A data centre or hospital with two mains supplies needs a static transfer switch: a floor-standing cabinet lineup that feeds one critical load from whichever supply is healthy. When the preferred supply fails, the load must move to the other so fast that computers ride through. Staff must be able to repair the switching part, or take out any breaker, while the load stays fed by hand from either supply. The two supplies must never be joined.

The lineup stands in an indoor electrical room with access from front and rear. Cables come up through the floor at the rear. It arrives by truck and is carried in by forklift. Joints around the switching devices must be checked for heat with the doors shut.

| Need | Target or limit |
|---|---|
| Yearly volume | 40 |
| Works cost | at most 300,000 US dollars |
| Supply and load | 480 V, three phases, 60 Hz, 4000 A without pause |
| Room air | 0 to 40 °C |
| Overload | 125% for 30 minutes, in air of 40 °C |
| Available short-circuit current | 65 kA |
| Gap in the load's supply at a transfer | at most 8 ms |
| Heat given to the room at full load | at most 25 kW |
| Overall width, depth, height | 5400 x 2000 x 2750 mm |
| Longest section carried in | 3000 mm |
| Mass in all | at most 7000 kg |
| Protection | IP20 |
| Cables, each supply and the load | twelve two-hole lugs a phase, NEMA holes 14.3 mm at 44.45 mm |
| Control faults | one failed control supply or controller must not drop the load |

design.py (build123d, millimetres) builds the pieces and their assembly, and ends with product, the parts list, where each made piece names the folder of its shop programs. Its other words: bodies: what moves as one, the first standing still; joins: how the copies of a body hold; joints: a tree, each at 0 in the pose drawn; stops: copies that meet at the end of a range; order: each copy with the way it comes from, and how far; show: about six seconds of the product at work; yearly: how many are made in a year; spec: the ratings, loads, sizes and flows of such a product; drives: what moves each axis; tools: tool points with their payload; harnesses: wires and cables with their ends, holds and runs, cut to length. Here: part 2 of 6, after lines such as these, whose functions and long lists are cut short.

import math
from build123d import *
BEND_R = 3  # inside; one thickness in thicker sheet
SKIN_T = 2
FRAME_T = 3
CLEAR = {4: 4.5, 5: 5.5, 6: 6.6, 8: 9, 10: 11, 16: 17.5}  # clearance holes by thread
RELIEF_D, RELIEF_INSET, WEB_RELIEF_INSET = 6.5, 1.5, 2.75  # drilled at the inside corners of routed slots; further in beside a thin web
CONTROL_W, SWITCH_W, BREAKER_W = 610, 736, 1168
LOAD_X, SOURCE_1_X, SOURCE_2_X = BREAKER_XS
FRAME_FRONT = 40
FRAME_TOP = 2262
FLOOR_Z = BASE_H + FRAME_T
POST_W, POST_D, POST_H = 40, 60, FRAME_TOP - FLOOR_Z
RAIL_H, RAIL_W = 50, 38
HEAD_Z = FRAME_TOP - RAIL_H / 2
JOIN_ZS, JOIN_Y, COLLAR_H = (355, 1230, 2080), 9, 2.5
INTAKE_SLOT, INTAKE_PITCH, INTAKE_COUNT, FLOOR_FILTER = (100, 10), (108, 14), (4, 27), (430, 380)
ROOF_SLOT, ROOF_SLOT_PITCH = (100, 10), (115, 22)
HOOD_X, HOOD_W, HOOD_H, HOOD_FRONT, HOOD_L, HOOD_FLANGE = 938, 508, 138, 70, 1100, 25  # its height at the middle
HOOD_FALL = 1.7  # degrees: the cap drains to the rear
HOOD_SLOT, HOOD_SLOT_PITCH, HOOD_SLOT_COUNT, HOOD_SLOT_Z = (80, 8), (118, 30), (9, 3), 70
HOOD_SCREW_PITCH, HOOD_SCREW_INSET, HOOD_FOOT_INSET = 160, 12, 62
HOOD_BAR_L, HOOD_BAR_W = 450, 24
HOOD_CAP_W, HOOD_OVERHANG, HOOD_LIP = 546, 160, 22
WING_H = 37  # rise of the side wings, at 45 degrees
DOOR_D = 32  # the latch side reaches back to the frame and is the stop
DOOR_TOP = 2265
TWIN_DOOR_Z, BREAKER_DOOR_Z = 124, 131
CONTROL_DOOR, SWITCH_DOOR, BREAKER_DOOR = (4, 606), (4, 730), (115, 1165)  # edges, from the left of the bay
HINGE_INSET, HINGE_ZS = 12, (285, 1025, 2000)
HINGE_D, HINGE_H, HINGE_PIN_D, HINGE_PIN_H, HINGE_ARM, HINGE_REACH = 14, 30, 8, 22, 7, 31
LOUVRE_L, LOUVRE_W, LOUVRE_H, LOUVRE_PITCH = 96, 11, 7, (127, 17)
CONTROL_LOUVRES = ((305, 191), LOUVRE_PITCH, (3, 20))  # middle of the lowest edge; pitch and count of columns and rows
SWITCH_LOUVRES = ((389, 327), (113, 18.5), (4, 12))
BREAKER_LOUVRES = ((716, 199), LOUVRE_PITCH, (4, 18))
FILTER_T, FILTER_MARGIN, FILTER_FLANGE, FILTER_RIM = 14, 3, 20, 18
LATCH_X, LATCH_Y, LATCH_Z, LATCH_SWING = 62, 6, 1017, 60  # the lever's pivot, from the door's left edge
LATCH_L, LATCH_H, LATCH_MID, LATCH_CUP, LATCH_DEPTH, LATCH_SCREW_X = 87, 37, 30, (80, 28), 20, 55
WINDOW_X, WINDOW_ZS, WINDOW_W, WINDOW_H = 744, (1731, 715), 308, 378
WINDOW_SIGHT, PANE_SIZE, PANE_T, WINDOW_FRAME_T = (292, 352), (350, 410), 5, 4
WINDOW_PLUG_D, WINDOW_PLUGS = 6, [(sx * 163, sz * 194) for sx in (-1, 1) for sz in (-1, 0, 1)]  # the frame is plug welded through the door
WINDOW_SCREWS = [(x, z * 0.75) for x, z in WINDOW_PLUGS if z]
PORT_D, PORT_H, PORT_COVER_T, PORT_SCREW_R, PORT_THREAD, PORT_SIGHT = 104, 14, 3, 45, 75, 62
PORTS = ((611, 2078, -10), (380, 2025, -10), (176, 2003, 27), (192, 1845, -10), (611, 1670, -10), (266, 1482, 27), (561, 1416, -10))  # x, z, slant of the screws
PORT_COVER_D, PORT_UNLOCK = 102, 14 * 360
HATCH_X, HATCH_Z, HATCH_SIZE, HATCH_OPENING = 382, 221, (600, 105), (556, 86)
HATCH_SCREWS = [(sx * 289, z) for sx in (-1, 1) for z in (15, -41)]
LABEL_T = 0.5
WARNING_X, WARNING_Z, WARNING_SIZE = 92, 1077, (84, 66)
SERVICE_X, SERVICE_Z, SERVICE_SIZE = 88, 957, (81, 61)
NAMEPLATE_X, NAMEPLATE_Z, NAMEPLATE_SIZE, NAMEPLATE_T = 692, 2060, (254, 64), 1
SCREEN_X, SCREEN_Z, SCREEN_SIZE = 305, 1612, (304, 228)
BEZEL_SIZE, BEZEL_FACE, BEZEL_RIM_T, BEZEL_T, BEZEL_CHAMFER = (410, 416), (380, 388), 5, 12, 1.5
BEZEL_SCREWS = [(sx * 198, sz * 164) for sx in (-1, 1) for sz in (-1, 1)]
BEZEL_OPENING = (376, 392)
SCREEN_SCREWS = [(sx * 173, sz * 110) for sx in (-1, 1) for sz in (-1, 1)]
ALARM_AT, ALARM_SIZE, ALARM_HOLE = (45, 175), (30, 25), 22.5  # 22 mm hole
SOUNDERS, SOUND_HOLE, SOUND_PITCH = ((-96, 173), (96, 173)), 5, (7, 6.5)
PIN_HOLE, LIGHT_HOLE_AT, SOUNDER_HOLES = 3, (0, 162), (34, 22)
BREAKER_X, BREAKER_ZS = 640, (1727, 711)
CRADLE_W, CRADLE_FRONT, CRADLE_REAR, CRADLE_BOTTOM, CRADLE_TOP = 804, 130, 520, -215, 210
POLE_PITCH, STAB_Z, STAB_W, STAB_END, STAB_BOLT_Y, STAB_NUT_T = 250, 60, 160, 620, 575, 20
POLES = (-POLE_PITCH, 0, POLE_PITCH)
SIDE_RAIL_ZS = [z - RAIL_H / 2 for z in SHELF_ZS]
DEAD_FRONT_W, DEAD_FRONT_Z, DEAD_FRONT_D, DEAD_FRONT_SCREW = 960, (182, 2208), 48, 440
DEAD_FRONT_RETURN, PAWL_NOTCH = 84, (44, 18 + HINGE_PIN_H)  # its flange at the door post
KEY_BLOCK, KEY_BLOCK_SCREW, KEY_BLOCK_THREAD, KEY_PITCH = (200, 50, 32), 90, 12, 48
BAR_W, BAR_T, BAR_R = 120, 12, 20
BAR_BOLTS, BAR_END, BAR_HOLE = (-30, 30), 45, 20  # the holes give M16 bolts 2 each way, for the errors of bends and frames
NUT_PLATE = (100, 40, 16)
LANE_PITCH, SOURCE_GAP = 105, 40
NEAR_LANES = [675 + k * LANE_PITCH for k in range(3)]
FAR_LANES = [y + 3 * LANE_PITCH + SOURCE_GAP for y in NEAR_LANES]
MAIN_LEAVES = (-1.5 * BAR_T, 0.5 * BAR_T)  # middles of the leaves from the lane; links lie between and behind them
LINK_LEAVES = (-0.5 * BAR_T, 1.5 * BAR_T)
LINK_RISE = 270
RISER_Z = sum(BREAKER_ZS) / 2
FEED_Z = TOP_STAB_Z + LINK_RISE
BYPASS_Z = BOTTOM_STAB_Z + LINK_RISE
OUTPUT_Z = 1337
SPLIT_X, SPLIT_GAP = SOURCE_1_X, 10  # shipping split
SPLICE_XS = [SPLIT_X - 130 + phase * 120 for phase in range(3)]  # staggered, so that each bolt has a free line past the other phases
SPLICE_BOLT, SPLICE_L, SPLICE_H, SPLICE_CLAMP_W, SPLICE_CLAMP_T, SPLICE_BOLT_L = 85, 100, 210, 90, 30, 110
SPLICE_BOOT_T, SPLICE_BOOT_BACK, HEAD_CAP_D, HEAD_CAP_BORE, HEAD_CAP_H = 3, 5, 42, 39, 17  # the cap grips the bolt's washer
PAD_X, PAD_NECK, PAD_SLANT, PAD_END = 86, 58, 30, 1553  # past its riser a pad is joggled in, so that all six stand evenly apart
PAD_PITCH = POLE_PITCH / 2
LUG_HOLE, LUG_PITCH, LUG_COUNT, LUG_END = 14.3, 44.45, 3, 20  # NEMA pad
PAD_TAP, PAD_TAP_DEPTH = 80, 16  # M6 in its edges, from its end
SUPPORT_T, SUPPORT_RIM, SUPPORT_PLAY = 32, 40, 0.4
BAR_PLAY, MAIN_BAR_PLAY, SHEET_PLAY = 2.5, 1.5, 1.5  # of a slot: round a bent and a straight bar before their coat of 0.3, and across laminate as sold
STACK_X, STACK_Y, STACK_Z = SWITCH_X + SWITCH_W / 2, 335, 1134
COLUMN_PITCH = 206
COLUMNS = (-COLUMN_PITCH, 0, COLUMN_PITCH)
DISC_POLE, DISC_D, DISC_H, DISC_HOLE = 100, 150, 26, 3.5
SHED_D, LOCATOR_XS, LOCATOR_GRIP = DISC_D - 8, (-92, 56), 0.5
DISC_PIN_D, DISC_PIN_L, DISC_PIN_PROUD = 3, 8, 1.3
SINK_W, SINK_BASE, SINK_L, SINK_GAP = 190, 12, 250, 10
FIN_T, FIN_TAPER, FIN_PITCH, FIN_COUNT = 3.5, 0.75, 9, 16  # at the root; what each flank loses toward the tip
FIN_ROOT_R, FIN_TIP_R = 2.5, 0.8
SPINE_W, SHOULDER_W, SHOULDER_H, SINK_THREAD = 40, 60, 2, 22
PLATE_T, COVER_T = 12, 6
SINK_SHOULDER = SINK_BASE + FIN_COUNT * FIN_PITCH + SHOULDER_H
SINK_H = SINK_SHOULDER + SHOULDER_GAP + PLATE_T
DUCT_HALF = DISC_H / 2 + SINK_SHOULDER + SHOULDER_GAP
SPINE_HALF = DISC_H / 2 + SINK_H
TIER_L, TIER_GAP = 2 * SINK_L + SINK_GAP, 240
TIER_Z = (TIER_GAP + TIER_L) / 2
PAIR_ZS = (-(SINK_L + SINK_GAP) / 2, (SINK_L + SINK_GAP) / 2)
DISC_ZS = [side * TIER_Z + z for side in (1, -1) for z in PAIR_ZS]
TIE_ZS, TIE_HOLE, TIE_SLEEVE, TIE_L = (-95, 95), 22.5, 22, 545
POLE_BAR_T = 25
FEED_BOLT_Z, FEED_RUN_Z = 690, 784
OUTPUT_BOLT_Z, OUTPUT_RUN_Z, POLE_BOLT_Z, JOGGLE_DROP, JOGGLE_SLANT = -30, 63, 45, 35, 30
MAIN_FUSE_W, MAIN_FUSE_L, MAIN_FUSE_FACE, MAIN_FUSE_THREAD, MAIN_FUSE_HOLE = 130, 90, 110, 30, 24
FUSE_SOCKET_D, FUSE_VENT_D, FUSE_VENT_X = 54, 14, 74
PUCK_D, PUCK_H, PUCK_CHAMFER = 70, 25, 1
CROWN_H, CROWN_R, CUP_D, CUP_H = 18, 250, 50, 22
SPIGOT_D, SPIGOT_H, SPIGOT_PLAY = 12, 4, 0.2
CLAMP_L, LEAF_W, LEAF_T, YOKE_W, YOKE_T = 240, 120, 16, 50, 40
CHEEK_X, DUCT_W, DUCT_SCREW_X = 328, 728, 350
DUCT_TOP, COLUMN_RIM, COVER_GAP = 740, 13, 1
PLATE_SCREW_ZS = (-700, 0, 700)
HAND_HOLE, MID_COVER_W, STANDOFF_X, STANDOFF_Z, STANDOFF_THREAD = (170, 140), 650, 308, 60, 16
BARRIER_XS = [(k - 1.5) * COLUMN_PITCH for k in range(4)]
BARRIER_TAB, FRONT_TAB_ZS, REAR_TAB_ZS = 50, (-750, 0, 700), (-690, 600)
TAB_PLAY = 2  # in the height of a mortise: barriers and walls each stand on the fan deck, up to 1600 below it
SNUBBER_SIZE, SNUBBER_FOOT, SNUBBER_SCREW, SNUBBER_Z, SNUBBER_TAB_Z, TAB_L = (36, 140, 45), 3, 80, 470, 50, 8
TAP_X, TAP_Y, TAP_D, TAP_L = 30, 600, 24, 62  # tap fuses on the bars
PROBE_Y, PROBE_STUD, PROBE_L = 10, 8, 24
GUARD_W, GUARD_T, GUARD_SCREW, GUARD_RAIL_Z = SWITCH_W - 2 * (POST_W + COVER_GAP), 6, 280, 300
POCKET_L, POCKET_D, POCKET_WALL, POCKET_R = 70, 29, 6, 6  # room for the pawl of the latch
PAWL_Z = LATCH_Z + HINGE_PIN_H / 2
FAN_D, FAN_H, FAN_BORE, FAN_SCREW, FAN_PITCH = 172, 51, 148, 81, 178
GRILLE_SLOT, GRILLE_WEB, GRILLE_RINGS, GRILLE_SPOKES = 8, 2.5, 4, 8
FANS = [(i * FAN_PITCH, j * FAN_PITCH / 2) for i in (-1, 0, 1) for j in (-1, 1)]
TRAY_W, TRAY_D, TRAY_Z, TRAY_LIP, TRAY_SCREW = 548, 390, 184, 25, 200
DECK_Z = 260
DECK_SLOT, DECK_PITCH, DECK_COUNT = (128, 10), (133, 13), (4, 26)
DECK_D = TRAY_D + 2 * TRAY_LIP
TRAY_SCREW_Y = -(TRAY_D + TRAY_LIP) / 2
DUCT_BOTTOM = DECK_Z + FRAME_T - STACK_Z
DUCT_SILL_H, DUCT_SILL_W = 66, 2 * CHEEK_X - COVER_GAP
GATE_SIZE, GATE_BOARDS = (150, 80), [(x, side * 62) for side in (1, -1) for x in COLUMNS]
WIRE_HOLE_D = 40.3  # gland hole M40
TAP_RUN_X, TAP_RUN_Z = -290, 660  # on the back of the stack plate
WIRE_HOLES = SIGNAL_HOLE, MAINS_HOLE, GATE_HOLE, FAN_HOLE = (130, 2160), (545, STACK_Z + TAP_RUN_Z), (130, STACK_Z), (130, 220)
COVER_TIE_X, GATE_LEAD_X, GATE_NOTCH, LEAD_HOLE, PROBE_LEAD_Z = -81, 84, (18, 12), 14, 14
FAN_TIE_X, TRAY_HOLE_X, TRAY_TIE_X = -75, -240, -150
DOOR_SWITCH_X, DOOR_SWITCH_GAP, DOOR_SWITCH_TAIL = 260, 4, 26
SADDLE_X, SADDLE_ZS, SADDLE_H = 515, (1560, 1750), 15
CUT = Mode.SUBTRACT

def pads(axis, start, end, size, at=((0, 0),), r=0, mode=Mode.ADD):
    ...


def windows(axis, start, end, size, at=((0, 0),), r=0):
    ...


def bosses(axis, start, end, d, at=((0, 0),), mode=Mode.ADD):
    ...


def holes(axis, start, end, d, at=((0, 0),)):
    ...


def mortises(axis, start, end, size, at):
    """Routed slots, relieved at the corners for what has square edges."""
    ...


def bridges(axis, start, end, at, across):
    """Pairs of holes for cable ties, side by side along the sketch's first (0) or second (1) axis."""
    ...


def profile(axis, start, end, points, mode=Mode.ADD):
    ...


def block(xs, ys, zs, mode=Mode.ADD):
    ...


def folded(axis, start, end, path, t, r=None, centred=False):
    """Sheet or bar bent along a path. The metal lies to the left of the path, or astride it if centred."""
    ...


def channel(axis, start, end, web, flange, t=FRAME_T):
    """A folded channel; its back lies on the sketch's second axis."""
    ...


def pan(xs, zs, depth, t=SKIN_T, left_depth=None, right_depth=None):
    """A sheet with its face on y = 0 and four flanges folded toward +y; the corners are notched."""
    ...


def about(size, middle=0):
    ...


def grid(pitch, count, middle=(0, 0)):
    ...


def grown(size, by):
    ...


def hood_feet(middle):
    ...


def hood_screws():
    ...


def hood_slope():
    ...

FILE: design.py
def make_hood_wall():
    """The right wall, about the middle of the hood: foot outward, sloping top flange inward."""
    x, y, leg, notch = HOOD_W / 2, HOOD_L / 2, 4 * FRAME_T, 3 * FRAME_T
    fall = y * math.tan(math.radians(HOOD_FALL))
    with BuildPart() as flange:
        folded("y", *about(HOOD_L - 2 * FRAME_T), [(x, -leg), (x, 0), (x - HOOD_FLANGE, 0)], FRAME_T)
        holes("z", -FRAME_T, 0, 5, hood_screws())
    with BuildPart() as wall:
        folded("y", -y, y, [(x + HOOD_FLANGE, FRAME_T), (x, FRAME_T), (x, leg)], FRAME_T)
        profile("x", x - FRAME_T, x, [(-y, leg), (y, leg), (y, HOOD_H - fall - notch), (-y, HOOD_H + fall - notch)])
        with Locations(hood_slope()):
            add(flange.part)
        windows("x", x - FRAME_T, x, HOOD_SLOT, grid(HOOD_SLOT_PITCH, HOOD_SLOT_COUNT, (0, HOOD_SLOT_Z)), 3)
        holes("z", 0, FRAME_T, CLEAR[6], hood_feet((0, 0)))
    return wall.part


def make_left_hood_wall():
    right = make_hood_wall()
    with BuildPart() as wall:
        mirror(right, about=Plane.YZ)
    return wall.part


def make_hood_bar():
    """Stiffens the cap between the walls, over each open end."""
    with BuildPart() as bar:
        pads("z", -FRAME_T, 0, (HOOD_BAR_L, HOOD_BAR_W), r=2)
        holes("z", -FRAME_T, 0, 5, [(x, 0) for x in about(HOOD_SCREW_PITCH)])
    return bar.part


def make_hood_cap():
    """A drip tray: wings folded up at the sides, lips folded down at the ends."""
    x, y = HOOD_CAP_W / 2, HOOD_L / 2 + HOOD_OVERHANG
    with BuildPart() as cap:
        folded("y", -y + BEND_R, y - BEND_R, [(-x - WING_H, WING_H), (-x, 0), (x, 0), (x + WING_H, WING_H)], SKIN_T)
        folded("x", -x + BEND_R, x - BEND_R, [(-y - HOOD_LIP, -HOOD_LIP), (-y, 0), (y, 0), (y + HOOD_LIP, -HOOD_LIP)], SKIN_T)
        holes("z", 0, SKIN_T, CLEAR[5], hood_screws())
    return cap.part


# ---- Doors
def louvre():
    """The form of one louvre, standing out toward -y from its cut edge on z = 0."""
    half = LOUVRE_L / 2
    with BuildPart(mode=Mode.PRIVATE) as form:
        profile("x", -half, half, [(0, 0), (0, LOUVRE_W), (-LOUVRE_H, 0)])
        profile("z", 0, LOUVRE_W, [(-half, 0), (LOUVRE_H - half, -LOUVRE_H), (half - LOUVRE_H, -LOUVRE_H), (half, 0)], Mode.INTERSECT)
    return form.part


def louvre_places(louvres):
    """The middles of their cut edges."""
    (middle, lowest), pitch, count = louvres
    return grid(pitch, count, (middle, lowest + (count[1] - 1) * pitch[1] / 2))


def door_pan(edges, bottom, louvres):
    pan(edges, (bottom, DOOR_TOP), DOOR_D, left_depth=FRAME_FRONT)
    windows("y", 0, SKIN_T, grown(LATCH_CUP, 0.6), [(edges[0] + LATCH_X + LATCH_MID, LATCH_Z)])
    form = louvre()
    for y, mode in ((0, Mode.ADD), (SKIN_T, CUT)):
        with Locations(*[(x, y, z) for x, z in louvre_places(louvres)]):
            add(form, mode=mode)


def shifted(points, u, v):
    return [(u + a, v + b) for a, b in points]


def make_control_door():
    with BuildPart() as door:
        door_pan(CONTROL_DOOR, TWIN_DOOR_Z, CONTROL_LOUVRES)
        windows("y", 0, SKIN_T, BEZEL_OPENING, [(SCREEN_X, SCREEN_Z)])
        holes("y", 0, SKIN_T, 4, shifted(BEZEL_SCREWS, SCREEN_X, SCREEN_Z))
    return door.part


def make_switch_door():
    with BuildPart() as door:
        door_pan(SWITCH_DOOR, TWIN_DOOR_Z, SWITCH_LOUVRES)
        holes("y", 0, SKIN_T, PORT_THREAD + 0.5, [(x, z) for x, z, _ in PORTS])
        windows("y", 0, SKIN_T, HATCH_OPENING, [(HATCH_X, HATCH_Z)])  # the fan drawer passes here
        holes("y", 0, SKIN_T, 5, shifted(HATCH_SCREWS, HATCH_X, HATCH_Z))
    return door.part


def make_breaker_door():
    with BuildPart() as door:
        door_pan(BREAKER_DOOR, BREAKER_DOOR_Z, BREAKER_LOUVRES)
        windows("y", 0, SKIN_T, (WINDOW_W, WINDOW_H), [(WINDOW_X, z) for z in WINDOW_ZS])
        holes("y", 0, SKIN_T, WINDOW_PLUG_D, [p for z in WINDOW_ZS for p in shifted(WINDOW_PLUGS, WINDOW_X, z)])
    return door.part


def filter_size(louvres):
    _, pitch, (columns, rows) = louvres
    return grown(((columns - 1) * pitch[0] + LOUVRE_L, (rows - 1) * pitch[1] + LOUVRE_W), 2 * FILTER_MARGIN)


def filter_mat(w, h):
    with BuildPart() as mat:
        block(about(w), (0, FILTER_T), (0, h))
    return mat.part


def filter_pocket(w, h):
    """A hat section, shut at one end and spot welded over an air inlet; the mat slides in at the other."""
    x, back = w / 2 + BEND_R, FILTER_T + SKIN_T
    with BuildPart() as pocket:
        folded("z", BEND_R, h, [(-x - FILTER_FLANGE, 0), (-x, 0), (-x, FILTER_T), (x, FILTER_T), (x, 0), (x + FILTER_FLANGE, 0)], SKIN_T)
        folded("x", *about(w), [(1, -SKIN_T), (back, -SKIN_T), (back, h)], SKIN_T)
        bay = (w - FILTER_RIM) / 3
        windows("y", FILTER_T, back, (bay - FILTER_RIM, h - 2 * FILTER_RIM), grid((bay, 0), (3, 1), (0, h / 2)), 5)
    return pocket.part


def make_control_filter():
    return filter_mat(*filter_size(CONTROL_LOUVRES))


def make_switch_filter():
    return filter_mat(*filter_size(SWITCH_LOUVRES))


def make_breaker_filter():
    return filter_mat(*filter_size(BREAKER_LOUVRES))


def make_control_filter_pocket():
    return filter_pocket(*filter_size(CONTROL_LOUVRES))


def make_switch_filter_pocket():
    return filter_pocket(*filter_size(SWITCH_LOUVRES))


def make_breaker_filter_pocket():
    return filter_pocket(*filter_size(BREAKER_LOUVRES))


def make_floor_filter():
    return filter_mat(*FLOOR_FILTER)


def make_floor_filter_pocket():
    return filter_pocket(*FLOOR_FILTER)


def make_window_frame():
    with BuildPart() as frame:
        pads("y", 0, WINDOW_FRAME_T, PANE_SIZE, r=4)
        windows("y", 0, WINDOW_FRAME_T, WINDOW_SIGHT, r=2)
        holes("y", 0, WINDOW_FRAME_T, 5, WINDOW_SCREWS)
    return frame.part


def make_window_pane():
    with BuildPart() as pane:
        pads("y", 0, PANE_T, PANE_SIZE, r=4)
        holes("y", 0, PANE_T, 6, WINDOW_SCREWS)
    return pane.part


def make_port_cover():
    """Swings on its left screw once the right one is out."""
    with BuildPart() as cover:
        bosses("z", 0, PORT_COVER_T, PORT_COVER_D)
        holes("z", 0, PORT_COVER_T, CLEAR[5], [(x, 0) for x in about(2 * PORT_SCREW_R)])
    return cover.part


def make_fan_hatch():
    with BuildPart() as hatch:
        pads("y", -FRAME_T, 0, HATCH_SIZE, r=3)
        holes("y", -FRAME_T, 0, CLEAR[5], HATCH_SCREWS)
    return hatch.part


def make_air_baffle():
    """Spot welded across the switch door, so that the fans draw through the louvres and not from the warm side."""
    x0, x1 = SWITCH_DOOR
    with BuildPart() as baffle:
        folded("x", x0 + SKIN_T + BEND_R, x1 - SKIN_T - BEND_R, [(SKIN_T, FILTER_FLANGE), (SKIN_T, 0), (DOOR_D, 0)], SKIN_T)
    return baffle.part


def make_cable_saddle():
    """Spot welded inside the control door, for a tie of its harness."""
    with BuildPart() as saddle:
        folded("x", *about(10), [(0, 28), (0, 14), (SADDLE_H, 14), (SADDLE_H, -14), (0, -14), (0, -28)], SKIN_T)
    return saddle.part


def plaque(size, t):
    with BuildPart() as plate:
        pads("y", -t, 0, size, r=3)
    return plate.part


def make_warning_label():
    return plaque(WARNING_SIZE, LABEL_T)


def make_service_label():
    return plaque(SERVICE_SIZE, LABEL_T)


def make_nameplate():
    return plaque(NAMEPLATE_SIZE, NAMEPLATE_T)


def make_screen_bezel():
    grille = grid(SOUND_PITCH, (4, 1)) + grid((SOUND_PITCH[0], 2 * SOUND_PITCH[1]), (2, 2))
    with BuildPart() as bezel:
        pads("y", -BEZEL_RIM_T, 0, BEZEL_SIZE, r=8)
        pads("y", -BEZEL_T, -BEZEL_RIM_T, BEZEL_FACE, r=5)
        windows("y", -BEZEL_T, 0, grown(SCREEN_SIZE, 1), r=3.5)
        chamfer(bezel.faces().sort_by(Axis.Y)[0].edges(), BEZEL_CHAMFER)
        holes("y", -BEZEL_T, 0, CLEAR[4], BEZEL_SCREWS)
        holes("y", -BEZEL_T, 0, ALARM_HOLE, [ALARM_AT])
        holes("y", -BEZEL_T, 0, SOUND_HOLE, [p for at in SOUNDERS for p in shifted(grille, *at)])
        holes("y", -BEZEL_T, 0, PIN_HOLE, [LIGHT_HOLE_AT] + [p for at in SOUNDERS for p in grid(SOUNDER_HOLES, (2, 2), at)])
        holes("y", -9, 0, 4, SCREEN_SCREWS)
    return bezel.part


# ---- Guards behind the doors
def make_dead_front():
    """Drawn as seen from behind: its flanges point to the door, and the deep one closes the gap to the door post."""
    with BuildPart() as panel:
        pan(about(DEAD_FRONT_W), DEAD_FRONT_Z, DEAD_FRONT_D, right_depth=DEAD_FRONT_RETURN)
        windows("x", 0, DEAD_FRONT_W / 2, PAWL_NOTCH, [(DEAD_FRONT_RETURN, PAWL_Z)], 4)  # the latch passes here, also as the door is hung
        windows("y", 0, SKIN_T, (CRADLE_W - 26, CRADLE_TOP - CRADLE_BOTTOM - 15), [(0, z + 2) for z in BREAKER_ZS])
        windows("y", 0, SKIN_T, ROOF_SLOT, grid(ROOF_SLOT_PITCH, (6, 8), (0, DEAD_FRONT_Z[0] + 140)))
        holes("y", 0, SKIN_T, CLEAR[6], [(x, z) for x in about(2 * DEAD_FRONT_SCREW) for z in SIDE_RAIL_ZS])
        holes("y", 0, SKIN_T, CLEAR[5], [(x, RISER_Z) for x in about(2 * KEY_BLOCK_SCREW)])
    return panel.part


def standoffs(middle=(0, 0)):
    return shifted([(x, STANDOFF_Z) for x in about(2 * STANDOFF_X)], *middle)


def guard_screws(x0):
    return [(x, z) for x in about(2 * GUARD_SCREW, x0) for z in (GUARD_RAIL_Z, HEAD_Z)] + standoffs((x0, STACK_Z))


def make_stack_guard():
    """Clear sheet, slotted behind each infrared port and notched for latch, hinges and door switch. It fills the frame, to keep the warm air behind it."""
    x0, x1 = about(GUARD_W, SWITCH_W / 2)
    with BuildPart() as guard:
        block((x0, x1), (-GUARD_T, 0), (GUARD_RAIL_Z - 20, HEAD_Z + 15))
        windows("y", -GUARD_T, 0, (70, 10), [p for x, z, _ in PORTS for p in grid((0, 14), (1, 5), (x, z))], 4)
        windows("y", -GUARD_T, 0, (2 * POCKET_L, PAWL_NOTCH[1]), [(x0, PAWL_Z)], POCKET_R)
        windows("y", -GUARD_T, 0, (22, HINGE_H + 6), [(x1, z - HINGE_H / 2) for z in HINGE_ZS], 6)
        windows("y", -GUARD_T, 0, (26, 56), [(DOOR_SWITCH_X, HEAD_Z + 15)], 6)
        holes("y", -GUARD_T, 0, 7, guard_screws(SWITCH_W / 2))
    return guard.part


def make_latch_pocket():
    """Solvent bonded behind the guard's notch, which it shuts; its open end lies against the post."""
    with BuildPart() as pocket:
        block((0, POCKET_L + POCKET_WALL), (0, POCKET_D + POCKET_WALL), about(PAWL_NOTCH[1] + 2 * POCKET_WALL))
        windows("y", 0, POCKET_D, (2 * POCKET_L, PAWL_NOTCH[1]), r=POCKET_R)
    return pocket.part


# ---- Thyristor stack
def tie_points(disc_zs):
    return [(0, z + tie) for z in disc_zs for tie in TIE_ZS]


def fin_roots():
    """Half widths of the spine, which tapers from the disc's pole to the bar."""
    return [(DISC_POLE + (SPINE_W - DISC_POLE) * k / (FIN_COUNT - 1)) / 2 for k in range(FIN_COUNT)]


def sink_section():
    """An extrusion with the disc's seat on y = 0; the spine carries heat to the fins, and clamp force and current to the bar. 0.048 K/W a seat at 9 m/s."""
    half = [(SINK_W / 2, 0), (SINK_W / 2, SINK_BASE)]
    for k, root in enumerate(fin_roots()):
        y = SINK_BASE + (k + 1) * FIN_PITCH
        half += [(root, y - FIN_PITCH), (root, y - FIN_T), (SINK_W / 2, y - FIN_T + FIN_TAPER), (SINK_W / 2, y - FIN_TAPER)]
    half += [(SHOULDER_W / 2, SINK_SHOULDER - SHOULDER_H), (SHOULDER_W / 2, SINK_SHOULDER), (SPINE_W / 2, SINK_SHOULDER), (SPINE_W / 2, SINK_H)]
    return half + [(-x, y) for x, y in half[::-1]]


def heat_sink(length, disc_zs):
    with BuildPart() as sink:
        profile("z", *about(length), sink_section())
        for xs, r in ((fin_roots(), FIN_ROOT_R), ([SINK_W / 2], FIN_TIP_R)):
            finned = sink.edges().filter_by(Axis.Z).filter_by_position(Axis.Y, SINK_BASE, SINK_SHOULDER - SHOULDER_H - FIN_TAPER / 2)
            fillet([edge for edge in finned if any(math.isclose(abs(edge.center().X), x) for x in xs)], r)
        holes("y", 0, SINK_H, TIE_HOLE, tie_points(disc_zs))
        if len(disc_zs) > 1:
            holes("y", SINK_H - SINK_THREAD, SINK_H, 8)
            holes("z", -length / 2, PROBE_STUD + 4 - length / 2, 5, [(0, PROBE_Y)])
        else:
            holes("y", 0, DISC_PIN_L - DISC_PIN_PROUD, DISC_PIN_D)
    return sink.part


def make_front_heat_sink():
    return heat_sink(SINK_L, (0,))


def make_rear_heat_sink():
    return heat_sink(TIER_L, PAIR_ZS)


def make_disc_locator():
    """Keeps the discs on their pins while a pair is carried. It is rubber: it grips the bolts' sleeves and gives to the ceramic, so the pins alone centre the discs."""
    with BuildPart() as locator:
        block(LOCATOR_XS, about(COVER_T), about(TIER_L))
        holes("y", *about(COVER_T), SHED_D, [(0, z) for z in PAIR_ZS])
        holes("y", *about(COVER_T), TIE_SLEEVE - LOCATOR_GRIP, tie_points(PAIR_ZS))
    return locator.part


def make_source_pole_bar():
    with BuildPart() as bar:
        block(about(BAR_W), (-POLE_BAR_T, 0), (TIER_GAP / 2, FEED_BOLT_Z + BAR_END))
        holes("y", -POLE_BAR_T, 0, TIE_HOLE, tie_points(DISC_ZS[:2]))
        holes("y", -POLE_BAR_T, SPIGOT_H + 1 - POLE_BAR_T, SPIGOT_D, [(0, z) for z in DISC_ZS[:2]])
        holes("y", -POLE_BAR_T, 0, BAR_HOLE, [(x, FEED_BOLT_Z) for x in BAR_BOLTS])
    return bar.part


def make_output_pole_bar():
    with BuildPart() as bar:
        pads("y", 0, POLE_BAR_T, (BAR_W, TIER_GAP + 2 * TIER_L))
        holes("y", 0, POLE_BAR_T, TIE_HOLE, tie_points(DISC_ZS))
        holes("y", POLE_BAR_T - SPIGOT_H - 1, POLE_BAR_T, SPIGOT_D, [(0, z) for z in DISC_ZS])
        holes("y", 0, POLE_BAR_T, MAIN_FUSE_HOLE, [(0, OUTPUT_BOLT_Z)])
        holes("y", 0, POLE_BAR_T, 8, [(0, POLE_BOLT_Z)])
        holes("y", 0, POLE_BAR_T, CLEAR[8], [(0, z) for z in about(2 * TIER_Z)])
    return bar.part


def make_clamp_insulator():
    """Its spigots put the yoke on the disc's axis."""
    with BuildPart() as puck:
        bosses("z", -SPIGOT_H, PUCK_H + SPIGOT_H, SPIGOT_D - SPIGOT_PLAY)
        bosses("z", 0, PUCK_H, PUCK_D)
        rims = puck.edges().filter_by(GeomType.CIRCLE).sort_by(Axis.Z)
        chamfer([rims[0], rims[-1]], PUCK_CHAMFER)
    return puck.part


def crown_drop(r):
    return CROWN_R - math.sqrt(CROWN_R ** 2 - r ** 2)


def make_clamp_crown():
    """The leaf rocks on its ball face, so both bolts pull alike and the force stays on the disc's axis."""
    r, spigot = PUCK_D / 2, (SPIGOT_D - SPIGOT_PLAY) / 2
    rim, top = (r, CROWN_H - crown_drop(r)), (0, CROWN_H)
    with BuildPart() as crown:
        with BuildSketch(Plane.XZ):
            with BuildLine():
                Polyline(top, (0, -SPIGOT_H), (spigot - PUCK_CHAMFER, -SPIGOT_H), (spigot, PUCK_CHAMFER - SPIGOT_H), (spigot, 0), (r, 0), rim)
                RadiusArc(top, rim, CROWN_R)
            make_face()
        revolve(axis=Axis.Z)
    return crown.part


def make_clamp_leaf():
    """The bolts are drawn up until it bends 1.5 mm, which gives the disc its 90 kN at 835 MPa."""
    with BuildPart() as leaf:
        pads("y", -LEAF_T, 0, (LEAF_W, CLAMP_L))  # bowed once fitted, drawn straight
        holes("y", -LEAF_T, 0, TIE_SLEEVE + 1, tie_points((0,)))
    return leaf.part


def make_clamp_yoke():
    """One for a pair: it sits on the spigots of both insulators, so it can't twist. A key reaches the sink's screw through its middle."""
    with BuildPart() as yoke:
        pads("y", 0, YOKE_T, (YOKE_W, CLAMP_L + SINK_L + SINK_GAP))
        holes("y", 0, YOKE_T, 16, tie_points(PAIR_ZS))
        holes("y", 0, SPIGOT_H + 1, SPIGOT_D, [(0, z) for z in PAIR_ZS])
        holes("y", 0, YOKE_T, CLEAR[16])
    return yoke.part


def duct_screws(zs):
    return [(x, z) for x in about(2 * DUCT_SCREW_X) for z in zs]


def barrier_mortises(t, zs):
    mortises("y", 0, t, (PLATE_T + SHEET_PLAY, BARRIER_TAB + TAB_PLAY), [(x, z) for x in BARRIER_XS for z in zs])


def make_stack_cheek():
    collars = [(DUCT_SCREW_X - CHEEK_X, z) for z in PLATE_SCREW_ZS]
    with BuildPart() as cheek:
        channel("z", FLOOR_Z - STACK_Z, FRAME_TOP - RAIL_H - STACK_Z, 2 * DUCT_HALF, RAIL_W)
        for side in (-1, 1):
            bosses("y", side * (DUCT_HALF - FRAME_T - COLLAR_H), side * DUCT_HALF, 8 + FRAME_T, collars)
        holes("y", -DUCT_HALF, DUCT_HALF, 8, collars)
    return cheek.part


def snubber_places():
    return [(x + COLUMN_PITCH / 2, side * SNUBBER_Z) for side in (1, -1) for x in COLUMNS]


def tap_row_ties(side):
    return [(x - 30, side * TAP_RUN_Z) for x in COLUMNS]


def tap_riser_ties():
    return grid((0, 360), (1, 4), (TAP_RUN_X, 0))

def make_stack_plate():
    """Stands on the fan deck and carries the rear sinks, whose spines pass through it. The output pole bars are bolted to it; duct air blows through it on their fuses."""
    notch = 2 * (-FEED_RUN_Z + 1.5 * BAR_T + 2 - DUCT_BOTTOM)
    with BuildPart() as plate:
        block(about(DUCT_W), (0, PLATE_T), (DUCT_BOTTOM, DUCT_TOP))
        mortises("y", 0, PLATE_T, grown((SPINE_W, TIER_L), SUPPORT_PLAY), [(x, z + SUPPORT_PLAY / 2) for x in COLUMNS for z in about(2 * TIER_Z)])
        holes("y", 0, PLATE_T, FUSE_SOCKET_D, [(x, OUTPUT_BOLT_Z) for x in COLUMNS])
        holes("y", 0, PLATE_T, FUSE_VENT_D, [(u, OUTPUT_BOLT_Z) for x in COLUMNS for u in about(2 * FUSE_VENT_X, x)])
        windows("y", 0, PLATE_T, (BAR_W + 6, notch), [(x, DUCT_BOTTOM) for x in COLUMNS], 5)
        barrier_mortises(PLATE_T, REAR_TAB_ZS)
        holes("y", 0, PLATE_T, CLEAR[8], duct_screws(PLATE_SCREW_ZS) + [(x, POLE_BOLT_Z) for x in COLUMNS])
        holes("y", 0, PLATE_T, 6, shifted(snubber_places(), 0, SNUBBER_SCREW))
        holes("y", 0, PLATE_T, CLEAR[6], shifted(snubber_places(), 0, -SNUBBER_SCREW))
        bridges("y", 0, PLATE_T, tap_row_ties(1) + tap_row_ties(-1), 1)
        bridges("y", 0, PLATE_T, tap_riser_ties(), 0)
    return plate.part


def make_duct_sill():
    """Shuts the stack plate's notches under the lower feeds. It stands in notches of the barriers."""
    with BuildPart() as sill:
        block(about(DUCT_SILL_W), (-COVER_T, 0), (DUCT_BOTTOM, DUCT_BOTTOM + DUCT_SILL_H))
    return sill.part


def make_phase_barrier():
    with BuildPart() as barrier:
        block(about(PLATE_T), about(2 * DUCT_HALF), (DUCT_BOTTOM, DUCT_TOP))
        pads("x", *about(PLATE_T), (2 * (PLATE_T + COVER_T), BARRIER_TAB), [(-DUCT_HALF, z) for z in FRONT_TAB_ZS])
        mortises("x", *about(PLATE_T), (2 * (COVER_T + SUPPORT_PLAY), 2 * DUCT_SILL_H + SUPPORT_PLAY), [(DUCT_HALF, DUCT_BOTTOM)])
        pads("x", *about(PLATE_T), (2 * PLATE_T, BARRIER_TAB), [(DUCT_HALF, z) for z in REAR_TAB_ZS])
        roots = [(side * (DUCT_HALF + RELIEF_INSET), edge) for side, zs in ((-1, FRONT_TAB_ZS), (1, REAR_TAB_ZS)) for z in zs for edge in about(BARRIER_TAB + 2 * RELIEF_INSET, z)]
        holes("x", *about(PLATE_T), RELIEF_D, roots)
    return barrier.part


def make_column_cover():
    """Closes the air duct in front of a pair of sinks, and passes their weight and side force from the spines to the stack frame. The gate leads leave by a notch."""
    height = TIER_L + 2 * COLUMN_RIM
    with BuildPart() as cover:
        pads("y", 0, PLATE_T, (COLUMN_PITCH - SUPPORT_PLAY, height), r=5)
        mortises("y", 0, PLATE_T, grown((SPINE_W, TIER_L), SUPPORT_PLAY), [(0, SUPPORT_PLAY / 2)])
        windows("y", 0, PLATE_T, (GATE_NOTCH[0], 2 * GATE_NOTCH[1]), [(GATE_LEAD_X, z) for z in about(height)], 5)
    return cover.part


def make_stack_frame():
    """The front wall of the duct, which stays in the bay. The three column covers of a tier stand side by side in each window:
    it bears the front half of the stack's weight, and ties the phases together in a short circuit.
    """
    feed = FEED_RUN_Z + 1.5 * BAR_T - TIER_Z
    with BuildPart() as frame:
        pads("y", 0, PLATE_T, (DUCT_W, -2 * DUCT_BOTTOM))
        windows("y", 0, PLATE_T, (3 * COLUMN_PITCH, TIER_L + 2 * COLUMN_RIM + COVER_GAP), [(0, z + COVER_GAP / 2) for z in about(2 * TIER_Z)], 5)
        windows("y", 0, PLATE_T, (BAR_W + 6, feed), [(x, z) for x in COLUMNS for z in about(2 * TIER_Z + feed)], 10)
        windows("y", 0, PLATE_T, HAND_HOLE, [(x, 0) for x in COLUMNS], 20)
        barrier_mortises(PLATE_T, FRONT_TAB_ZS)
        holes("y", 0, PLATE_T, CLEAR[8], duct_screws(PLATE_SCREW_ZS))
        holes("y", 0, PLATE_T, 6, standoffs())
    return frame.part


def make_middle_duct_cover():
    """Shuts the hand holes to the sink probes and the fuses' bolts. It comes straight out between the posts, with the gate boards on it."""
    with BuildPart() as cover:
        pads("y", 0, COVER_T, (MID_COVER_W, TIER_GAP - 2 * (COLUMN_RIM + COVER_GAP)), r=4)
        barrier_mortises(COVER_T, (0,))
        holes("y", 0, COVER_T, CLEAR[6], standoffs())
        holes("y", 0, COVER_T, 4, [p for at in GATE_BOARDS for p in board_posts(GATE_SIZE, at)])
        holes("y", 0, COVER_T, LEAD_HOLE, [(x, z) for x in COLUMNS for z in about(2 * PROBE_LEAD_Z)])
        bridges("y", 0, COVER_T, [(x + COVER_TIE_X, 0) for x in COLUMNS], 1)
    return cover.part


def make_fan_guide():
    """The right guide, about the middle of the drawer: foot, ledge, and a flange under the deck."""
    side = TRAY_W / 2 + 3
    ledge = side - 22
    with BuildPart() as guide:
        folded("y", *about(DECK_D), [(side + 25, DECK_Z), (side, DECK_Z), (side, TRAY_Z), (ledge, TRAY_Z), (ledge, FLOOR_Z)], SKIN_T)
    return guide.part


def make_fan_deck():
    """Its lip, wings and skirt keep the bay's warm air from coming back to the fans. Its grille keeps fingers from the bars when the drawer is out."""
    offset = HATCH_X - SWITCH_W / 2
    lip, skirt = FRAME_FRONT + RAIL_W + COVER_GAP - STACK_Y, DECK_D / 2 + BEND_R
    with BuildPart() as deck:
        folded("x", -CHEEK_X, CHEEK_X, [(lip, GUARD_RAIL_Z - DECK_Z), (lip, 0), (skirt, 0), (skirt, FLOOR_Z - DECK_Z)], FRAME_T)
        block(about(SWITCH_W - 2 * COVER_GAP), (FRAME_FRONT + POST_D + COVER_GAP - STACK_Y, -DUCT_HALF - COVER_GAP), (0, FRAME_T))
        windows("z", 0, FRAME_T, DECK_SLOT, grid(DECK_PITCH, DECK_COUNT, (offset, 0)))
        holes("z", 0, FRAME_T, 6, [(x, TRAY_SCREW_Y) for x in about(2 * TRAY_SCREW, offset)])
    return deck.part


def fan_screws():
    return [(x, y + dy) for x, y in FANS for dy in about(2 * FAN_SCREW)]


def fan_grilles():
    with BuildSketch() as grilles, Locations(*FANS):
        for ring in range(GRILLE_RINGS):
            r = FAN_BORE / 2 - ring * (GRILLE_SLOT + GRILLE_WEB)
            Circle(r)
            Circle(r - GRILLE_SLOT, mode=CUT)
        with PolarLocations(FAN_D / 4, GRILLE_SPOKES):
            Rectangle(FAN_D / 2, GRILLE_WEB, mode=CUT)
    extrude(grilles.sketch, amount=SKIN_T, mode=CUT)


def make_fan_guard():
    """Lies on the six fans and comes out with them. Their screws pass up through them into it."""
    with BuildPart() as guard:
        pads("z", 0, SKIN_T, (3 * FAN_PITCH, 2 * FAN_PITCH), r=6)
        fan_grilles()
        holes("z", 0, SKIN_T, 4, fan_screws())
    return guard.part


def make_fan_tray():
    """Its floor is cut to a finger guard under each fan."""
    y, h = TRAY_D / 2, DECK_Z - TRAY_Z
    with BuildPart() as tray:
        folded("x", *about(TRAY_W), [(-y - TRAY_LIP, h - SKIN_T), (-y, h - SKIN_T), (-y, 0), (y, 0), (y, h - 1)], SKIN_T)
        fan_grilles()
        holes("z", 0, SKIN_T, CLEAR[4], fan_screws())
        holes("z", h - SKIN_T, h, CLEAR[6], [(x, TRAY_SCREW_Y) for x in about(2 * TRAY_SCREW)])
        holes("y", -y, SKIN_T - y, WIRE_HOLE_D, [(TRAY_HOLE_X, FAN_HOLE[1] - TRAY_Z)])
        bridges("z", 0, SKIN_T, [(x + FAN_TIE_X, 0) for x, _ in FANS[::2]], 1)
        bridges("y", -y, SKIN_T - y, [(TRAY_TIE_X, FAN_HOLE[1] - TRAY_Z)], 1)
    return tray.part


# ---- Bus, coated with epoxy but for its contact faces. Leaf 0 of a link is the front one at its lane, leaf 1 the rear one; phases 0, 1, 2 are A, B, C.
def bent_bar(path, laps, at_stab, tapped=(), central=()):
    """A leaf bent on the flat along a path in (y, z), with two bolt holes at each lap (y, z) and at a breaker's stabs; tapped: (thread, x, y, z); central holes: (d, y, z)."""
    with BuildPart() as bar:
        folded("x", *about(BAR_W), path, BAR_T, BAR_R, centred=True)
        for y, z in laps:
            holes("y", *about(BAR_T, y), BAR_HOLE, [(x, z) for x in BAR_BOLTS])
        if at_stab:
            heights = [z for _, z in path]
            holes("z", min(heights) - BAR_T, max(heights) + BAR_T, BAR_HOLE, [(x, STAB_BOLT_Y) for x in BAR_BOLTS])
        for d, x, y, z in tapped:
            holes("z", *about(BAR_T, z), d, [(x, y)])
        for d, y, z in central:
            holes("y", *about(BAR_T, y), d, [(0, z)])
    return bar.part


def link_path(lane, leaf):
    """From a breaker's stab back to a lane and up to the bus; z from the stab."""
    y, z = lane + LINK_LEAVES[leaf], (BAR_T, -BAR_T)[leaf]
    return [(STAB_BOLT_Y - BAR_END, z), (y, z), (y, LINK_RISE + BAR_W / 2)], [(y, LINK_RISE)], True


def riser_path(lane, leaf, stab, tap_zs):
    """Joins the two breakers of a bay, at their inner (stab = -1) or outer stabs; z from midway between them."""
    y, z = lane + LINK_LEAVES[leaf], BREAKER_ZS[0] - RISER_Z + stab * STAB_Z + (-BAR_T, BAR_T)[leaf]
    start = STAB_BOLT_Y - BAR_END
    return [(start, -z), (y, -z), (y, z), (start, z)], [(y, tap - RISER_Z) for tap in tap_zs], True


def inner_riser_path(phase, leaf):
    return riser_path(NEAR_LANES[phase], leaf, -1, (OUTPUT_Z,))


def load_riser_path(phase, leaf):
    return riser_path(FAR_LANES[phase], leaf, 1, (OUTPUT_Z, BYPASS_Z))


def stack_path(lane, leaf, face, bolt_z, run_z, bus_z, wired=False):
    """From a pole bar or fuse, on which both leaves lie together, back to a lane and up to the bus; z from the stack's middle. A wired leaf is tapped for a fuse holder and its nut plate."""
    way = 1 if run_z > bolt_z else -1
    start = STACK_Y + face + BAR_T * (0.5 + (leaf if way > 0 else 1 - leaf))
    y, z, top = lane + LINK_LEAVES[leaf], run_z + (BAR_T, -BAR_T)[leaf], bus_z - STACK_Z
    return [(start, bolt_z - way * BAR_END), (start, z), (y, z), (y, top + BAR_W / 2)], [(start, bolt_z), (y, top)], False, [(6, TAP_X, TAP_Y, z)] * wired, [(6, start, bolt_z)] * wired


def upper_feed_path(phase, leaf):
    return stack_path(NEAR_LANES[phase], leaf, -SPINE_HALF, FEED_BOLT_Z, FEED_RUN_Z, FEED_Z, wired=leaf == 1)


def lower_feed_path(phase, leaf):
    return stack_path(FAR_LANES[phase], leaf, -SPINE_HALF, -FEED_BOLT_Z, -FEED_RUN_Z, FEED_Z, wired=leaf == 0)


def output_link_path(phase, leaf):
    """The lane of phase A lies so near the fuse that its leaves are only joggled."""
    path, (fuse, bus), *_ = stack_path(NEAR_LANES[phase], leaf, SPINE_HALF + POLE_BAR_T + MAIN_FUSE_L, OUTPUT_BOLT_Z, OUTPUT_RUN_Z, OUTPUT_Z)
    if phase == 0:
        z = path[1][1] - JOGGLE_DROP
        path[1:3] = (fuse[0], z), (bus[0], z + (bus[0] - fuse[0]) / math.tan(math.radians(JOGGLE_SLANT)))
    return path, [bus], False, [], [(MAIN_FUSE_HOLE, *fuse)]


def near_link_path(phase, leaf):
    return link_path(NEAR_LANES[phase], leaf)


def far_link_path(phase, leaf):
    return link_path(FAR_LANES[phase], leaf)


def make_near_link_a_front():
    return bent_bar(*near_link_path(0, 0))


def make_near_link_a_rear():
    return bent_bar(*near_link_path(0, 1))


def make_near_link_b_front():
    return bent_bar(*near_link_path(1, 0))


def make_near_link_b_rear():
    return bent_bar(*near_link_path(1, 1))


def make_near_link_c_front():
    return bent_bar(*near_link_path(2, 0))


def make_near_link_c_rear():
    return bent_bar(*near_link_path(2, 1))


def make_far_link_a_front():
    return bent_bar(*far_link_path(0, 0))


def make_far_link_a_rear():
    return bent_bar(*far_link_path(0, 1))


def make_far_link_b_front():
    return bent_bar(*far_link_path(1, 0))


def make_far_link_b_rear():
    return bent_bar(*far_link_path(1, 1))


def make_far_link_c_front():
    return bent_bar(*far_link_path(2, 0))


def make_far_link_c_rear():
    return bent_bar(*far_link_path(2, 1))


def make_inner_riser_a_front():
    return bent_bar(*inner_riser_path(0, 0))


def make_inner_riser_a_rear():
    return bent_bar(*inner_riser_path(0, 1))


def make_inner_riser_b_front():
    return bent_bar(*inner_riser_path(1, 0))


def make_inner_riser_b_rear():
    return bent_bar(*inner_riser_path(1, 1))


def make_inner_riser_c_front():
    return bent_bar(*inner_riser_path(2, 0))


def make_inner_riser_c_rear():
    return bent_bar(*inner_riser_path(2, 1))


def make_load_riser_a_front():
    return bent_bar(*load_riser_path(0, 0))


def make_load_riser_a_rear():
    return bent_bar(*load_riser_path(0, 1))


def make_load_riser_b_front():
    return bent_bar(*load_riser_path(1, 0))


def make_load_riser_b_rear():
    return bent_bar(*load_riser_path(1, 1))


def make_load_riser_c_front():
    return bent_bar(*load_riser_path(2, 0))


def make_load_riser_c_rear():
    return bent_bar(*load_riser_path(2, 1))


def make_upper_feed_a_front():
    return bent_bar(*upper_feed_path(0, 0))


def make_upper_feed_a_rear():
    return bent_bar(*upper_feed_path(0, 1))


def make_upper_feed_b_front():
    return bent_bar(*upper_feed_path(1, 0))


def make_upper_feed_b_rear():
    return bent_bar(*upper_feed_path(1, 1))


def make_upper_feed_c_front():
    return bent_bar(*upper_feed_path(2, 0))


def make_upper_feed_c_rear():
    return bent_bar(*upper_feed_path(2, 1))


def make_lower_feed_a_front():
    return bent_bar(*lower_feed_path(0, 0))


def make_lower_feed_a_rear():
    return bent_bar(*lower_feed_path(0, 1))


def make_lower_feed_b_front():
    return bent_bar(*lower_feed_path(1, 0))


def make_lower_feed_b_rear():
    return bent_bar(*lower_feed_path(1, 1))


def make_lower_feed_c_front():
    return bent_bar(*lower_feed_path(2, 0))


def make_lower_feed_c_rear():
    return bent_bar(*lower_feed_path(2, 1))


def make_output_link_a_front():
    return bent_bar(*output_link_path(0, 0))


def make_output_link_a_rear():
    return bent_bar(*output_link_path(0, 1))


def make_output_link_b_front():
    return bent_bar(*output_link_path(1, 0))


def make_output_link_b_rear():
    return bent_bar(*output_link_path(1, 1))


def make_output_link_c_front():
    return bent_bar(*output_link_path(2, 0))


def make_output_link_c_rear():
    return bent_bar(*output_link_path(2, 1))


def straight_bar(tap_xs, splice_x=None):
    """A leaf along x with a pair of holes at each tap. It may run on to a splice of the shipping split."""
    ends = [min(tap_xs) - BAR_W / 2, max(tap_xs) + BAR_W / 2]
    if splice_x:
        ends = [min(ends[0], splice_x + SPLIT_GAP / 2), max(ends[1], splice_x - SPLIT_GAP / 2)]
    with BuildPart() as bar:
        block(ends, about(BAR_T), about(BAR_W))
        holes("y", *about(BAR_T), BAR_HOLE, [(x + dx, 0) for x in tap_xs for dx in BAR_BOLTS])
    return bar.part


def pole_x(bay_x, phase):
    return bay_x + BREAKER_X + POLES[phase]


def column_x(phase):
    return STACK_X + COLUMNS[phase]


def make_feed_bar_a():
    return straight_bar([column_x(0)], SPLICE_XS[0])


def make_feed_bar_b():
    return straight_bar([column_x(1)], SPLICE_XS[1])


def make_feed_bar_c():
    return straight_bar([column_x(2)], SPLICE_XS[2])


def make_source_1_bar_a():
    return straight_bar([pole_x(SOURCE_1_X, 0)], SPLICE_XS[0])


def make_source_1_bar_b():
    return straight_bar([pole_x(SOURCE_1_X, 1)], SPLICE_XS[1])


def make_source_1_bar_c():
    return straight_bar([pole_x(SOURCE_1_X, 2)], SPLICE_XS[2])


def make_source_2_bar_a():
    return straight_bar([pole_x(SOURCE_2_X, 0)], SPLICE_XS[0])


def make_source_2_bar_b():
    return straight_bar([pole_x(SOURCE_2_X, 1)], SPLICE_XS[1])


def make_source_2_bar_c():
    return straight_bar([pole_x(SOURCE_2_X, 2)], SPLICE_XS[2])


def make_output_bar_a():
    return straight_bar([column_x(0), pole_x(LOAD_X, 0)])


def make_output_bar_b():
    return straight_bar([column_x(1), pole_x(LOAD_X, 1)])


def make_output_bar_c():
    return straight_bar([column_x(2), pole_x(LOAD_X, 2)])


def make_load_bar_a():
    return straight_bar([pole_x(LOAD_X, 0)], SPLICE_XS[0])


def make_load_bar_b():
    return straight_bar([pole_x(LOAD_X, 1)], SPLICE_XS[1])


def make_load_bar_c():
    return straight_bar([pole_x(LOAD_X, 2)], SPLICE_XS[2])


def make_bypass_bar_a():
    return straight_bar([pole_x(SOURCE_1_X, 0), pole_x(SOURCE_2_X, 0)], SPLICE_XS[0])


def make_bypass_bar_b():
    return straight_bar([pole_x(SOURCE_1_X, 1), pole_x(SOURCE_2_X, 1)], SPLICE_XS[1])


def make_bypass_bar_c():
    return straight_bar([pole_x(SOURCE_1_X, 2), pole_x(SOURCE_2_X, 2)], SPLICE_XS[2])


def splice_bolts():
    return [(0, z) for z in about(2 * SPLICE_BOLT)]


def make_splice_plate():
    """Laps 45 on each bar, and hangs on the two bolts of its clamp, which pass above and below the bars."""
    with BuildPart() as plate:
        pads("y", *about(BAR_T), (SPLICE_L, SPLICE_H))
        holes("y", *about(BAR_T), CLEAR[16], splice_bolts())
    return plate.part


def pad_path(lane):
    run = (PAD_X - PAD_PITCH / 2) / math.tan(math.radians(PAD_SLANT))
    return [(-BAR_W / 2, 0), (PAD_X, 0), (PAD_X, PAD_NECK), (PAD_PITCH / 2, PAD_NECK + run), (PAD_PITCH / 2, PAD_END - lane - MAIN_LEAVES[1])]


def terminal_pad(lane):
    """One leaf, turned back beside its riser, for six two-hole lugs back to back."""
    x, end = pad_path(lane)[-1]
    with BuildPart() as pad:
        folded("z", *about(BAR_W), pad_path(lane), BAR_T, BAR_R, centred=True)
        holes("y", *about(BAR_T), BAR_HOLE, [(dx, 0) for dx in BAR_BOLTS])
        holes("x", *about(BAR_T, x), LUG_HOLE, [(end - LUG_END - k * LUG_PITCH, z) for k in range(LUG_COUNT) for z in about(LUG_PITCH)])
        for edge in about(BAR_W):
            holes("z", *about(2 * PAD_TAP_DEPTH, edge), 6, [(x, end - PAD_TAP)])
    return pad.part


def make_source_pad():
    return terminal_pad(NEAR_LANES[2])


def make_load_pad_a():
    return terminal_pad(FAR_LANES[0])


def make_load_pad_b():
    return terminal_pad(FAR_LANES[1])


def make_load_pad_c():
    return terminal_pad(FAR_LANES[2])


def nut_plate():
    pads("y", -NUT_PLATE[2], 0, NUT_PLATE[:2])
    holes("y", -NUT_PLATE[2], 0, 16, [(x, 0) for x in BAR_BOLTS])


def make_nut_plate():
    with BuildPart() as plate:
        nut_plate()
    return plate.part


def make_captive_nut_plate():
    """Screwed to its feed on the bench, as no hand reaches it in the air duct."""
    with BuildPart() as plate:
        nut_plate()
        holes("y", -NUT_PLATE[2], 0, CLEAR[6])
    return plate.part


def splice_clamp(hole):
    """Two bolts of 70 kN press the laps. Plates and bolts are austenitic, since the field of one phase would heat magnetic steel."""
    with BuildPart() as plate:
        pads("y", *about(SPLICE_CLAMP_T), (SPLICE_CLAMP_W, SPLICE_H))
        holes("y", *about(SPLICE_CLAMP_T), hole, splice_bolts())
    return plate.part


def make_splice_nut_plate():
    return splice_clamp(16)


def make_splice_clamp():
    return splice_clamp(CLEAR[16])


def splice_boot(hole, depth):
    """Covers a clamp plate but for the face that presses on the splice; +y points away from the bars."""
    plate, face = (SPLICE_CLAMP_W, SPLICE_H), SPLICE_CLAMP_T / 2
    with BuildPart() as boot:
        pads("y", -face, face + SPLICE_BOOT_BACK, grown(plate, 2 * SPLICE_BOOT_T), r=SPLICE_BOOT_T)
        windows("y", -face, face, plate)
        holes("y", face, face + depth, hole, splice_bolts())
    return boot.part


def make_splice_nut_boot():
    """Its blind pockets take the bolts' ends."""
    return splice_boot(CLEAR[16], SPLICE_BOOT_BACK - 2)


def make_splice_clamp_boot():
    """Its holes pass a socket, and are then filled by the caps."""
    return splice_boot(HEAD_CAP_D, SPLICE_BOOT_BACK)


def make_bolt_head_cap():
    with BuildPart() as cap:
        bosses("z", 0, HEAD_CAP_H, HEAD_CAP_D)
        holes("z", 0, HEAD_CAP_H - 2.5, HEAD_CAP_BORE)
    return cap.part


def support_width(lanes):
    return lanes[-1] - lanes[0] + LANE_PITCH + SUPPORT_RIM
